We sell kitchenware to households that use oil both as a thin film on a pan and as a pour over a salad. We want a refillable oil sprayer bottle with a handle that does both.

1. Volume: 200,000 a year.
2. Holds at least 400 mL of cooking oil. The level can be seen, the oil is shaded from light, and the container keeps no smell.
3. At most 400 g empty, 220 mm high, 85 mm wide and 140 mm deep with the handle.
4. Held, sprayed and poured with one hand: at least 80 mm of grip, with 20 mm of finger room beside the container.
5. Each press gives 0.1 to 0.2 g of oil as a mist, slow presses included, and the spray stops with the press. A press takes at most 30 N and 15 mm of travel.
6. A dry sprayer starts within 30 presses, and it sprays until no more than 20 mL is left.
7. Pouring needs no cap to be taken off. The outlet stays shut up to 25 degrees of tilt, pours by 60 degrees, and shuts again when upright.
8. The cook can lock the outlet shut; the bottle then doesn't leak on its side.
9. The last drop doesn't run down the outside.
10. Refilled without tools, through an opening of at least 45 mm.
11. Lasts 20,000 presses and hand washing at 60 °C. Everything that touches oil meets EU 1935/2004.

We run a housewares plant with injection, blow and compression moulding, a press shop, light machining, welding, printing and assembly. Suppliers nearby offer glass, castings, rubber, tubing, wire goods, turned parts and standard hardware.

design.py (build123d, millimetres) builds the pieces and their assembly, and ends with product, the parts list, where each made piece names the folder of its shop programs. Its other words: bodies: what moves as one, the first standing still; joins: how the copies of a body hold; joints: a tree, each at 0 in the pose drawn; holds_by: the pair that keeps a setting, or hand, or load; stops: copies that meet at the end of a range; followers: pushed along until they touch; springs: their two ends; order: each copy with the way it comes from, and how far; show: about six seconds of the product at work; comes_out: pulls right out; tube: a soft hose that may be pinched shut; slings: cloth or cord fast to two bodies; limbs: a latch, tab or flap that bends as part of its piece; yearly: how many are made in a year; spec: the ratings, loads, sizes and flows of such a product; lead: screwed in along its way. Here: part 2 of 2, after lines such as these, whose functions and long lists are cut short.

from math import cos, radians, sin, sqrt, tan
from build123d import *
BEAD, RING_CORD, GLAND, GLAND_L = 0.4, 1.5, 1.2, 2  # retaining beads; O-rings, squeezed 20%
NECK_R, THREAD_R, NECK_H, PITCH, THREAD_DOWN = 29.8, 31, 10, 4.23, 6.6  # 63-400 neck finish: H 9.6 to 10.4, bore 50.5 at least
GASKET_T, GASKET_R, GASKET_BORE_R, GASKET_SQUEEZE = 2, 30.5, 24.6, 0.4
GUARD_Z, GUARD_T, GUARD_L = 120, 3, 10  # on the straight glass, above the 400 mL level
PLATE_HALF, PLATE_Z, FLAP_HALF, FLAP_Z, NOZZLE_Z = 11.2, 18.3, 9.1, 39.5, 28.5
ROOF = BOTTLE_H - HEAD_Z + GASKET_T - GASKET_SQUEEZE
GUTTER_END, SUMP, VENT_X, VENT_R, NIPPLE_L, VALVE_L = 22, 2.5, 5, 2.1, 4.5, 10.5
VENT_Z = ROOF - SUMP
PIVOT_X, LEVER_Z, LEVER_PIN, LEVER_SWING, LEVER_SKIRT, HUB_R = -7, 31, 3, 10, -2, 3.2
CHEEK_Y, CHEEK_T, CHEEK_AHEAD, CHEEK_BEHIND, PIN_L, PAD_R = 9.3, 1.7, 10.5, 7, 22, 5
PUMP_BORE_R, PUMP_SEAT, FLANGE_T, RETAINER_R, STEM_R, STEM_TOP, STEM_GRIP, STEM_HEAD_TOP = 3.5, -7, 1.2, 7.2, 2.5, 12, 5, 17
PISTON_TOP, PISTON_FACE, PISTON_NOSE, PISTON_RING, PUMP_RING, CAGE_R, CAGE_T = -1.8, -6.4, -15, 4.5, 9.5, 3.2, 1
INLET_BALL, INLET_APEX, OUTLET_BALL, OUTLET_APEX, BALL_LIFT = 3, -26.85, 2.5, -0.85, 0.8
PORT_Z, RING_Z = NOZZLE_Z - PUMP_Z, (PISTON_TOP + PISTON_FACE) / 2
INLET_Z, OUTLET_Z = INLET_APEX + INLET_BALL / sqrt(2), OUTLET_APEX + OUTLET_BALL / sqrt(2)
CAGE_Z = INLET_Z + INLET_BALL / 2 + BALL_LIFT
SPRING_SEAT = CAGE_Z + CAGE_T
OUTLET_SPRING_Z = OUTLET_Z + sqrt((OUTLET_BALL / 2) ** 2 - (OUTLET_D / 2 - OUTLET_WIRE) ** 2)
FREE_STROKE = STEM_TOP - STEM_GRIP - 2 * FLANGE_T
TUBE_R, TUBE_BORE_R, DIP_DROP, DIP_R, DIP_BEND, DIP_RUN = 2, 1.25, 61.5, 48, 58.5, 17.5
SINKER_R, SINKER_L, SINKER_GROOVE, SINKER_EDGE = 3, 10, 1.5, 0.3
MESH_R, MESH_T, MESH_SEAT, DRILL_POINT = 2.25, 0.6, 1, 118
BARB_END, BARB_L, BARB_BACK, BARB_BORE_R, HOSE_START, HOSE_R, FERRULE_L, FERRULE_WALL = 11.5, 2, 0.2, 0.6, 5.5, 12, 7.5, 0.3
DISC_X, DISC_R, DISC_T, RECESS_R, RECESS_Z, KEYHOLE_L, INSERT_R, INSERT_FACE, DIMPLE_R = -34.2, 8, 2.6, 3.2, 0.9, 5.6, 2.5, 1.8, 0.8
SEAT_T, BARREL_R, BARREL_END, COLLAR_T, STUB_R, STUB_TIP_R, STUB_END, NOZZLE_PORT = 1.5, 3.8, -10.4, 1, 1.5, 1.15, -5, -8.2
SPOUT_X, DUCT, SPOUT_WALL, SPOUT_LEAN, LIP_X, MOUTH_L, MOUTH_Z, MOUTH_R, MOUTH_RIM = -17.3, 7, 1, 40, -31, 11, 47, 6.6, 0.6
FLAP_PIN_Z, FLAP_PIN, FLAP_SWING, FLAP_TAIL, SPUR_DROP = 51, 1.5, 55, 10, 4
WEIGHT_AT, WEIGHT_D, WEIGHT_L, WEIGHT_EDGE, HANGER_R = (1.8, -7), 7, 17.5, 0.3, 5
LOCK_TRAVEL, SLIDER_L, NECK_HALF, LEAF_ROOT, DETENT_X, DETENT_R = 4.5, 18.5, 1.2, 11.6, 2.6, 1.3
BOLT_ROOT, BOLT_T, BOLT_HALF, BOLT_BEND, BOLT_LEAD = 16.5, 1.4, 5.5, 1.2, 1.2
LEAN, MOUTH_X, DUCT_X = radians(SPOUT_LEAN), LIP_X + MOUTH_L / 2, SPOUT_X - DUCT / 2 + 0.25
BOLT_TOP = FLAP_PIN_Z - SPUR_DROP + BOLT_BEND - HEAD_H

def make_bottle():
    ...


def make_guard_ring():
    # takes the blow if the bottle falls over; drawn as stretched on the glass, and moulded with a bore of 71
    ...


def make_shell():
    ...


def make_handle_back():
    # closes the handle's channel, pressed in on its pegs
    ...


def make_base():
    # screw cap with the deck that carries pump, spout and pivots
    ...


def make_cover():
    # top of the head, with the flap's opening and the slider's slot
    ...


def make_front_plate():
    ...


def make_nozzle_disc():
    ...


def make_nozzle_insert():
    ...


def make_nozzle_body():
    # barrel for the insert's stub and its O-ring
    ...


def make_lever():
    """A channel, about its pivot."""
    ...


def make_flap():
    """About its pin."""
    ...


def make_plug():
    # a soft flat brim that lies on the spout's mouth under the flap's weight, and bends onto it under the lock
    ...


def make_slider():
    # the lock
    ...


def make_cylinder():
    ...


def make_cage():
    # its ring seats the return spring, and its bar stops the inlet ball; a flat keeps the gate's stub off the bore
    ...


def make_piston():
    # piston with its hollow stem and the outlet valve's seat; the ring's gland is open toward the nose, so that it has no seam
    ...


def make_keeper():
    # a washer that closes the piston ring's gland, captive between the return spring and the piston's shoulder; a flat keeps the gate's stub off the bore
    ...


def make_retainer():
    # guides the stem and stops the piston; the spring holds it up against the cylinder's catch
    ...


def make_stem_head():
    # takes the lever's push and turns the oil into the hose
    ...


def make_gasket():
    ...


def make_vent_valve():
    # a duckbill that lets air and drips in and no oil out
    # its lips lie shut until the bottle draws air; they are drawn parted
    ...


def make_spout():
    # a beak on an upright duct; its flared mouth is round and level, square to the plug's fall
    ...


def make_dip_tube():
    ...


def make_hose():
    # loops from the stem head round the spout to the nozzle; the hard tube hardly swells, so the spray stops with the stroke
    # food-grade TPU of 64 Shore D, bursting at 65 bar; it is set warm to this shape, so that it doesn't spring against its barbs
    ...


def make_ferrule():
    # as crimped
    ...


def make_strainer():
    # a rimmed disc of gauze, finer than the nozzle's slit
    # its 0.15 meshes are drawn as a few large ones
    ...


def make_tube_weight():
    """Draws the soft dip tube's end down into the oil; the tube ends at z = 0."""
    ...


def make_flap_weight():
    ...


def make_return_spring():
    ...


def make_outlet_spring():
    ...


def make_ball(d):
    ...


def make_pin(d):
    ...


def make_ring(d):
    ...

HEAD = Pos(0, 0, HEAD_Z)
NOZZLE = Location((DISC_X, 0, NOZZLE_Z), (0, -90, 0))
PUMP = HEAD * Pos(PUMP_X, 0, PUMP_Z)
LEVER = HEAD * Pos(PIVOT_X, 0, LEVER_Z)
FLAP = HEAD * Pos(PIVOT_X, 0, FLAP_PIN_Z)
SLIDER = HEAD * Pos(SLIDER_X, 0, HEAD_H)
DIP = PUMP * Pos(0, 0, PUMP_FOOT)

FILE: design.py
SINKER = DIP * Pos(-DIP_R, 0, -DIP_DROP) * Rot(0, DIP_BEND, 0) * Pos(DIP_R, 0, -DIP_RUN) * Rot(180, 0, 0)
CRIMP = Location((0, FERRULE_L - BARB_END, 0), (90, 0, 0))
ACROSS = Location((0, PIN_L / 2, 0), (90, 0, 0))

if __name__ == "__main__":
    assembly = Compound(children=[
        make_bottle(),  # Bottle-1
        Pos(0, 0, GUARD_Z) * make_guard_ring(),  # Guard ring-1
        HEAD * make_shell(),  # Shell-1
        HEAD * make_handle_back(),  # Handle back-1
        HEAD * make_base(),  # Base-1
        HEAD * Pos(0, 0, ROOF - GASKET_T) * make_gasket(),  # Gasket-1
        HEAD * Pos(VENT_X, 0, VENT_Z) * make_vent_valve(),  # Vent valve-1
        HEAD * make_cover(),  # Cover-1
        SLIDER * make_slider(),  # Lock slider-1
        HEAD * make_front_plate(),  # Front plate-1
        HEAD * NOZZLE * make_nozzle_disc(),  # Nozzle disc-1
        HEAD * NOZZLE * make_nozzle_insert(),  # Nozzle insert-1
        HEAD * NOZZLE * Pos(0, 0, -COLLAR_T - GLAND_L / 2) * make_ring(2 * STUB_R),  # Nozzle ring-1
        HEAD * NOZZLE * make_nozzle_body(),  # Nozzle body-1
        HEAD * Pos(0, 0, NOZZLE_Z) * make_hose(),  # Hose-1
        HEAD * NOZZLE * Pos(0, 0, NOZZLE_PORT) * CRIMP * make_ferrule(),  # Ferrule-1
        PUMP * Pos(0, 0, PORT_Z) * CRIMP * make_ferrule(),  # Ferrule-2
        LEVER * make_lever(),  # Lever-1
        LEVER * ACROSS * make_pin(LEVER_PIN),  # Lever pin-1
        HEAD * make_spout(),  # Spout-1
        FLAP * make_flap(),  # Flap-1
        FLAP * ACROSS * make_pin(FLAP_PIN),  # Flap pin-1
        FLAP * Location((WEIGHT_AT[0], 0, WEIGHT_AT[1]), (90, 0, 0)) * make_flap_weight(),  # Flap weight-1
        HEAD * Pos(MOUTH_X, 0, MOUTH_Z) * make_plug(),  # Spout plug-1
        PUMP * make_cylinder(),  # Pump cylinder-1
        PUMP * Pos(0, 0, -GLAND_L / 2) * make_ring(PUMP_RING),  # Pump ring-1
        PUMP * Pos(0, 0, INLET_Z) * make_ball(INLET_BALL),  # Inlet ball-1
        PUMP * Pos(0, 0, CAGE_Z) * make_cage(),  # Ball cage-1
        PUMP * Pos(0, 0, SPRING_SEAT) * make_return_spring(),  # Return spring-1
        PUMP * make_piston(),  # Piston-1
        PUMP * Pos(0, 0, RING_Z) * make_ring(PISTON_RING),  # Piston ring-1
        PUMP * Pos(0, 0, PISTON_FACE) * make_keeper(),  # Gland keeper-1
        PUMP * make_retainer(),  # Retainer-1
        PUMP * Pos(0, 0, OUTLET_Z) * make_ball(OUTLET_BALL),  # Outlet ball-1
        PUMP * Pos(0, 0, OUTLET_SPRING_Z) * make_outlet_spring(),  # Outlet spring-1
        PUMP * make_stem_head(),  # Stem head-1
        DIP * make_dip_tube(),  # Dip tube-1
        SINKER * make_tube_weight(),  # Tube weight-1
        SINKER * Pos(0, 0, SINKER_L - MESH_SEAT) * make_strainer(),  # Strainer-1
    ])


def at(place, x=0, y=0, z=0):
    return [round(v, 3) for v in (place * Pos(x, y, z)).position]


def made(folder, material, finish):
    return {"folder": folder, "material": material, "finish": finish}


def put(name, way, travel):
    return {"put": [name], "from": way, "travel": travel}


IVORY, NATURAL, POM, STEEL = "#e6e1d5 plastic", "#f2f0ea plastic", "acetal (POM)", "stainless steel 304"
ABOVE, BELOW, FRONT, BEHIND, SIDE = [0, 0, 1], [0, 0, -1], [-1, 0, 0], [1, 0, 0], [0, 1, 0]
INTAKE = [-sin(radians(DIP_BEND)), 0, -cos(radians(DIP_BEND))]
product = {
    "name": "Oil sprayer and pourer",
    "yearly": 200000,
    "pieces": {
        "Bottle": {"bought": "amber glass bottle 470 mL, 63-400 neck", "material": "glass", "finish": "#b86200 glass", "grams": 275},
        "Guard ring": made("guard_ring", "silicone", "black rubber"),
        "Shell": made("shell", "PP", IVORY),
        "Handle back": made("handle_back", "PP", IVORY),
        "Base": made("base", "PP", IVORY),
        "Gasket": made("gasket", "silicone", "white rubber"),
        "Vent valve": {"bought": "food-grade slip-on duckbill valve for a 4.2 nipple, opens at 1 mbar", "material": "silicone", "finish": "white rubber"},
        "Cover": made("cover", "PP", IVORY),
        "Lock slider": made("slider", POM, IVORY),
        "Front plate": made("front_plate", "PP", IVORY),
        "Nozzle disc": made("nozzle_disc", "PP", "#f68b0c plastic"),
        "Nozzle insert": made("nozzle_insert", POM, "white plastic"),
        "Nozzle ring": {"bought": "ORING 3x1.5", "material": "rubber FKM"},
        "Nozzle body": made("nozzle_body", "PP", NATURAL),
        "Hose": {**made("hose", "TPU", NATURAL), "tube": 2 * TUBE_R},
        "Ferrule": {"bought": "stainless crimp ferrule for 4 mm tube", "material": STEEL, "finish": "stainless steel"},
        "Lever": made("lever", POM, IVORY),
        "Lever pin": {"bought": "ISO2338 3x22", "material": STEEL, "finish": "stainless steel"},
        "Spout": made("spout", "PP", NATURAL),
        "Flap": made("flap", "PP", "#141414 plastic"),
        "Flap pin": {"bought": "ISO2338 1.5x22", "material": STEEL, "finish": "stainless steel"},
        "Flap weight": made("flap_weight", STEEL, "stainless steel"),
        "Spout plug": made("plug", "silicone", "black rubber"),
        "Pump cylinder": made("cylinder", "PP", NATURAL),
        "Pump ring": {"bought": "ORING 9.5x1.5", "material": "rubber FKM"},
        "Inlet ball": {"bought": "BALL 3", "material": STEEL, "finish": "stainless steel"},
        "Ball cage": made("cage", POM, NATURAL),
        "Return spring": made("return_spring", STEEL, "stainless steel"),
        "Piston": made("piston", POM, NATURAL),
        "Piston ring": {"bought": "ORING 4.5x1.5", "material": "rubber FKM"},
        "Gland keeper": made("keeper", POM, NATURAL),
        "Retainer": made("retainer", "PP", NATURAL),
        "Outlet ball": {"bought": "BALL 2.5", "material": STEEL, "finish": "stainless steel"},
        "Outlet spring": made("outlet_spring", STEEL, "stainless steel"),
        "Stem head": made("stem_head", "PP", NATURAL),
        "Dip tube": made("dip_tube", "TPU", NATURAL),
        "Tube weight": made("tube_weight", STEEL, "stainless steel"),
        "Strainer": {"bought": "rimmed stainless filter disc 4.6 mm, 100 mesh", "material": STEEL, "finish": "stainless steel"},
    },
    "bodies": {
        "bottle": ["Bottle-1", "Guard ring-1"],
        "head": ["Shell-1", "Handle back-1", "Base-1", "Gasket-1", "Vent valve-1", "Cover-1", "Front plate-1", "Nozzle disc-1", "Nozzle insert-1", "Nozzle ring-1",
                 "Nozzle body-1", "Hose-1", "Ferrule-1", "Lever pin-1", "Spout-1", "Flap pin-1", "Pump cylinder-1", "Pump ring-1", "Ball cage-1", "Return spring-1",
                 "Retainer-1", "Dip tube-1", "Tube weight-1", "Strainer-1"],
        "lever": ["Lever-1"],
        "piston": ["Piston-1", "Piston ring-1", "Gland keeper-1", "Stem head-1", "Ferrule-2", "Outlet spring-1"],
        "inlet ball": ["Inlet ball-1"],
        "outlet ball": ["Outlet ball-1"],
        "flap": ["Flap-1", "Flap weight-1", "Spout plug-1"],
        "slider": ["Lock slider-1"],
    },
    "joins": [
        ["Base-1", "Shell-1", "snap"], ["Cover-1", "Base-1", "snap"], ["Retainer-1", "Pump cylinder-1", "snap"], ["Nozzle body-1", "Nozzle disc-1", "snap"],
        ["Handle back-1", "Shell-1", "press"], ["Strainer-1", "Tube weight-1", "press"],
        ["Ferrule-1", "Hose-1", "crimp"], ["Ferrule-1", "Nozzle body-1", "crimp"], ["Ferrule-2", "Stem head-1", "crimp"],
        # each with a bead or a knurl
        ["Pump cylinder-1", "Base-1", "press"], ["Spout-1", "Base-1", "press"], ["Stem head-1", "Piston-1", "press"], ["Flap weight-1", "Flap-1", "press"],
        # the pins are only pushed in; it is the cover's tabs that keep them there
        ["Lever pin-1", "Base-1", "press"], ["Flap pin-1", "Base-1", "press"],
        # soft pieces, stretched on or squeezed in, and drawn at their free size
        ["Gasket-1", "Base-1", "press"], ["Vent valve-1", "Base-1", "press"], ["Spout plug-1", "Flap-1", "press"],
        ["Hose-1", "Nozzle body-1", "press"], ["Dip tube-1", "Pump cylinder-1", "press"], ["Tube weight-1", "Dip tube-1", "press"],
        # stretched on as well, but drawn in place
        ["Guard ring-1", "Bottle-1", "press"],
    ],

    "joints": [
        {"name": "unscrew", "type": "screw", "on": "bottle", "moves": "head", "at": at(HEAD), "axis": ABOVE, "pitch": PITCH, "range": [0, 400], "comes_out": True,
         "holds_by": ["Gasket-1", "Bottle-1"]},
        {"name": "press", "type": "hinge", "on": "head", "moves": "lever", "at": at(LEVER), "axis": [0, 1, 0], "range": [0, LEVER_SWING]},
        # the lever uses STROKE of this; the rest takes up tolerances
        {"name": "stroke", "type": "slide", "on": "head", "moves": "piston", "at": at(PUMP), "axis": BELOW, "range": [0, FREE_STROKE]},
        {"name": "inlet", "type": "slide", "on": "head", "moves": "inlet ball", "at": at(PUMP, z=INLET_Z), "axis": ABOVE, "range": [0, BALL_LIFT], "holds_by": "load"},
        {"name": "outlet", "type": "slide", "on": "piston", "moves": "outlet ball", "at": at(PUMP, z=OUTLET_Z), "axis": ABOVE, "range": [0, BALL_LIFT], "holds_by": "load"},
        # the flap's own weight opens it when the bottle is tipped, and shuts it again
        {"name": "pour", "type": "hinge", "on": "head", "moves": "flap", "at": at(FLAP), "axis": [0, 1, 0], "range": [0, FLAP_SWING], "holds_by": "load"},
        {"name": "lock", "type": "slide", "on": "head", "moves": "slider", "at": at(SLIDER), "axis": FRONT, "range": [0, LOCK_TRAVEL],
         "holds_by": ["Lock slider-1", "Cover-1"]},
    ],
    "limbs": [
        {"name": "detent", "of": "Lock slider-1", "box": [[0.5, -5, -5], [LEAF_ROOT - 0.1, 5, -1.2]], "at": at(SLIDER, LEAF_ROOT, 0, -3.35),
         "axis": [0, -1, 0], "range": [0, 4.8]},
        {"name": "bolt", "of": "Lock slider-1", "box": [[-LOCK_TRAVEL, -6, -12], [BOLT_ROOT - 0.1, 6, -6]], "at": at(SLIDER, BOLT_ROOT, 0, BOLT_TOP - BOLT_T / 2),
         "axis": [0, -1, 0], "range": [0, 4.5]},
    ],
    "followers": [{"joint": "stroke", "between": ["Stem head-1", "Lever-1"], "toward": -1}, {"joint": "detent", "between": ["detent", "Cover-1"], "toward": -1},
                  {"joint": "bolt", "between": ["bolt", "Flap-1"], "toward": -1}],
    "stops": [
        {"joint": "press", "at": 0, "between": ["Lever-1", "Cover-1"]}, {"joint": "press", "at": LEVER_SWING, "between": ["Lever-1", "Shell-1"]},
        {"joint": "stroke", "at": 0, "between": ["Piston-1", "Retainer-1"]}, {"joint": "stroke", "at": FREE_STROKE, "between": ["Stem head-1", "Retainer-1"]},
        {"joint": "pour", "at": 0, "between": ["Spout plug-1", "Spout-1"]}, {"joint": "pour", "at": FLAP_SWING, "between": ["Flap-1", "Base-1"]},
        {"joint": "lock", "at": 0, "between": ["Lock slider-1", "Cover-1"]}, {"joint": "lock", "at": LOCK_TRAVEL, "between": ["Lock slider-1", "Flap-1"]},
        {"joint": "inlet", "at": 0, "between": ["Inlet ball-1", "Pump cylinder-1"]}, {"joint": "inlet", "at": BALL_LIFT, "between": ["Inlet ball-1", "Ball cage-1"]},
        {"joint": "outlet", "at": 0, "between": ["Outlet ball-1", "Piston-1"]},
    ],
    "springs": [
        {"copy": "Return spring-1", "from": ["head", at(PUMP, z=SPRING_SEAT)], "to": ["piston", at(PUMP, z=PISTON_FACE)]},
        {"copy": "Outlet spring-1", "from": ["piston", at(PUMP, z=STEM_TOP)], "to": ["outlet ball", at(PUMP, z=OUTLET_SPRING_Z)]},
    ],
    # the hose is crimped on the stem head as well, and bends with the stroke; it never comes taut
    "slings": [["Hose-1", "head", "piston"]],
    "order": [
        {"group": "plunger", "steps": [{"put": ["Piston-1"]}, put("Piston ring-1", BELOW, 12)]},
        {"group": "pump", "steps": [{"put": ["Pump cylinder-1"]}, put("Inlet ball-1", ABOVE, 32), put("Ball cage-1", ABOVE, 30), put("Return spring-1", ABOVE, 30),
                                    put("Gland keeper-1", ABOVE, 15), put("@plunger", ABOVE, 22), put("Retainer-1", ABOVE, 20), put("Outlet ball-1", ABOVE, 15),
                                    put("Outlet spring-1", ABOVE, 15), put("Stem head-1", ABOVE, 10)]},
        {"group": "nozzle", "steps": [{"put": ["Nozzle body-1"]}, put("Nozzle ring-1", FRONT, 8), put("Nozzle insert-1", FRONT, 10)]},
        {"group": "front", "steps": [{"put": ["Front plate-1"]}, put("Nozzle disc-1", FRONT, 12), put("@nozzle", BEHIND, 12)]},
        {"group": "lid", "steps": [{"put": ["Flap-1"]}, put("Flap weight-1", SIDE, 22), put("Spout plug-1", BELOW, 15)]},
        {"group": "pipe", "steps": [{"put": ["Hose-1"]}, {"put": ["Ferrule-1", "Ferrule-2"], "from": SIDE, "travel": 10}]},
        {"group": "line", "steps": [{"put": ["@pipe"]}, put("@pump", SIDE, 15), put("@front", SIDE, 30)]},
        {"group": "works", "steps": [{"put": ["Base-1"]}, put("Pump ring-1", ABOVE, 45), put("@line", ABOVE, 75), put("Spout-1", ABOVE, 55),
                                     put("Lever-1", ABOVE, 30), put("Lever pin-1", SIDE, 45), put("@lid", ABOVE, 20), put("Flap pin-1", SIDE, 45)]},
        {"group": "top", "steps": [{"put": ["Cover-1"]}, put("Lock slider-1", FRONT, 70)]},
        {"group": "pickup", "steps": [{"put": ["Dip tube-1"]}, put("Tube weight-1", INTAKE, 12), put("Strainer-1", INTAKE, 5)]},
        {"group": "sprayer", "steps": [{"put": ["Shell-1"]}, put("Handle back-1", BEHIND, 15), put("@works", ABOVE, 80), put("@top", ABOVE, 30),
                                       put("Gasket-1", BELOW, 35), put("Vent valve-1", BELOW, 20), put("@pickup", BELOW, 12)]},
        {"put": ["Bottle-1"]},
        put("Guard ring-1", ABOVE, 40),
        {"put": ["@sprayer"], "path": [[0, 0, 2 * PITCH], [0, 0, 25], [7, 0, 0], [0, 0, 120]], "lead": PITCH, "at": at(HEAD)},
    ],
    "show": [
        {"move": {"lock": LOCK_TRAVEL}, "seconds": 0.6},
        {"move": {"press": LEVER_SWING, "outlet": BALL_LIFT}, "seconds": 0.3}, {"move": {"press": 0, "outlet": 0, "inlet": BALL_LIFT}, "seconds": 0.8},
        {"move": {"press": LEVER_SWING, "outlet": BALL_LIFT, "inlet": 0}, "seconds": 0.3}, {"move": {"press": 0, "outlet": 0}, "seconds": 0.8},
        {"move": {"lock": 0}, "seconds": 0.6}, {"move": {"pour": FLAP_SWING}, "seconds": 1.3}, {"move": {"pour": 0}, "seconds": 1.1},
    ],
    "spec": {
        "size": [125, 80, 194],
        "grams": 370,
        "work": [{"drive": "press", "by": "finger", "out": "stroke", "travel": 4.2, "newtons": 38}],
        # it sprays at 4 to 10 bar; a thumb's 30 N gives 16
        "loads": [{"in": "Pump cylinder-1", "bar": 16}, {"joint": "press", "newtons": 30}],
        "flows": [{"of": "cooking oil", "bar": 16, "in": at(SINKER, z=SINKER_L - 2), "out": at(HEAD * NOZZLE, z=INSERT_FACE - 0.15),
                   "open": {"inlet": BALL_LIFT, "outlet": BALL_LIFT}, "shut": {"inlet": 0, "outlet": 0}, "bore": 0.2}],
    },
}
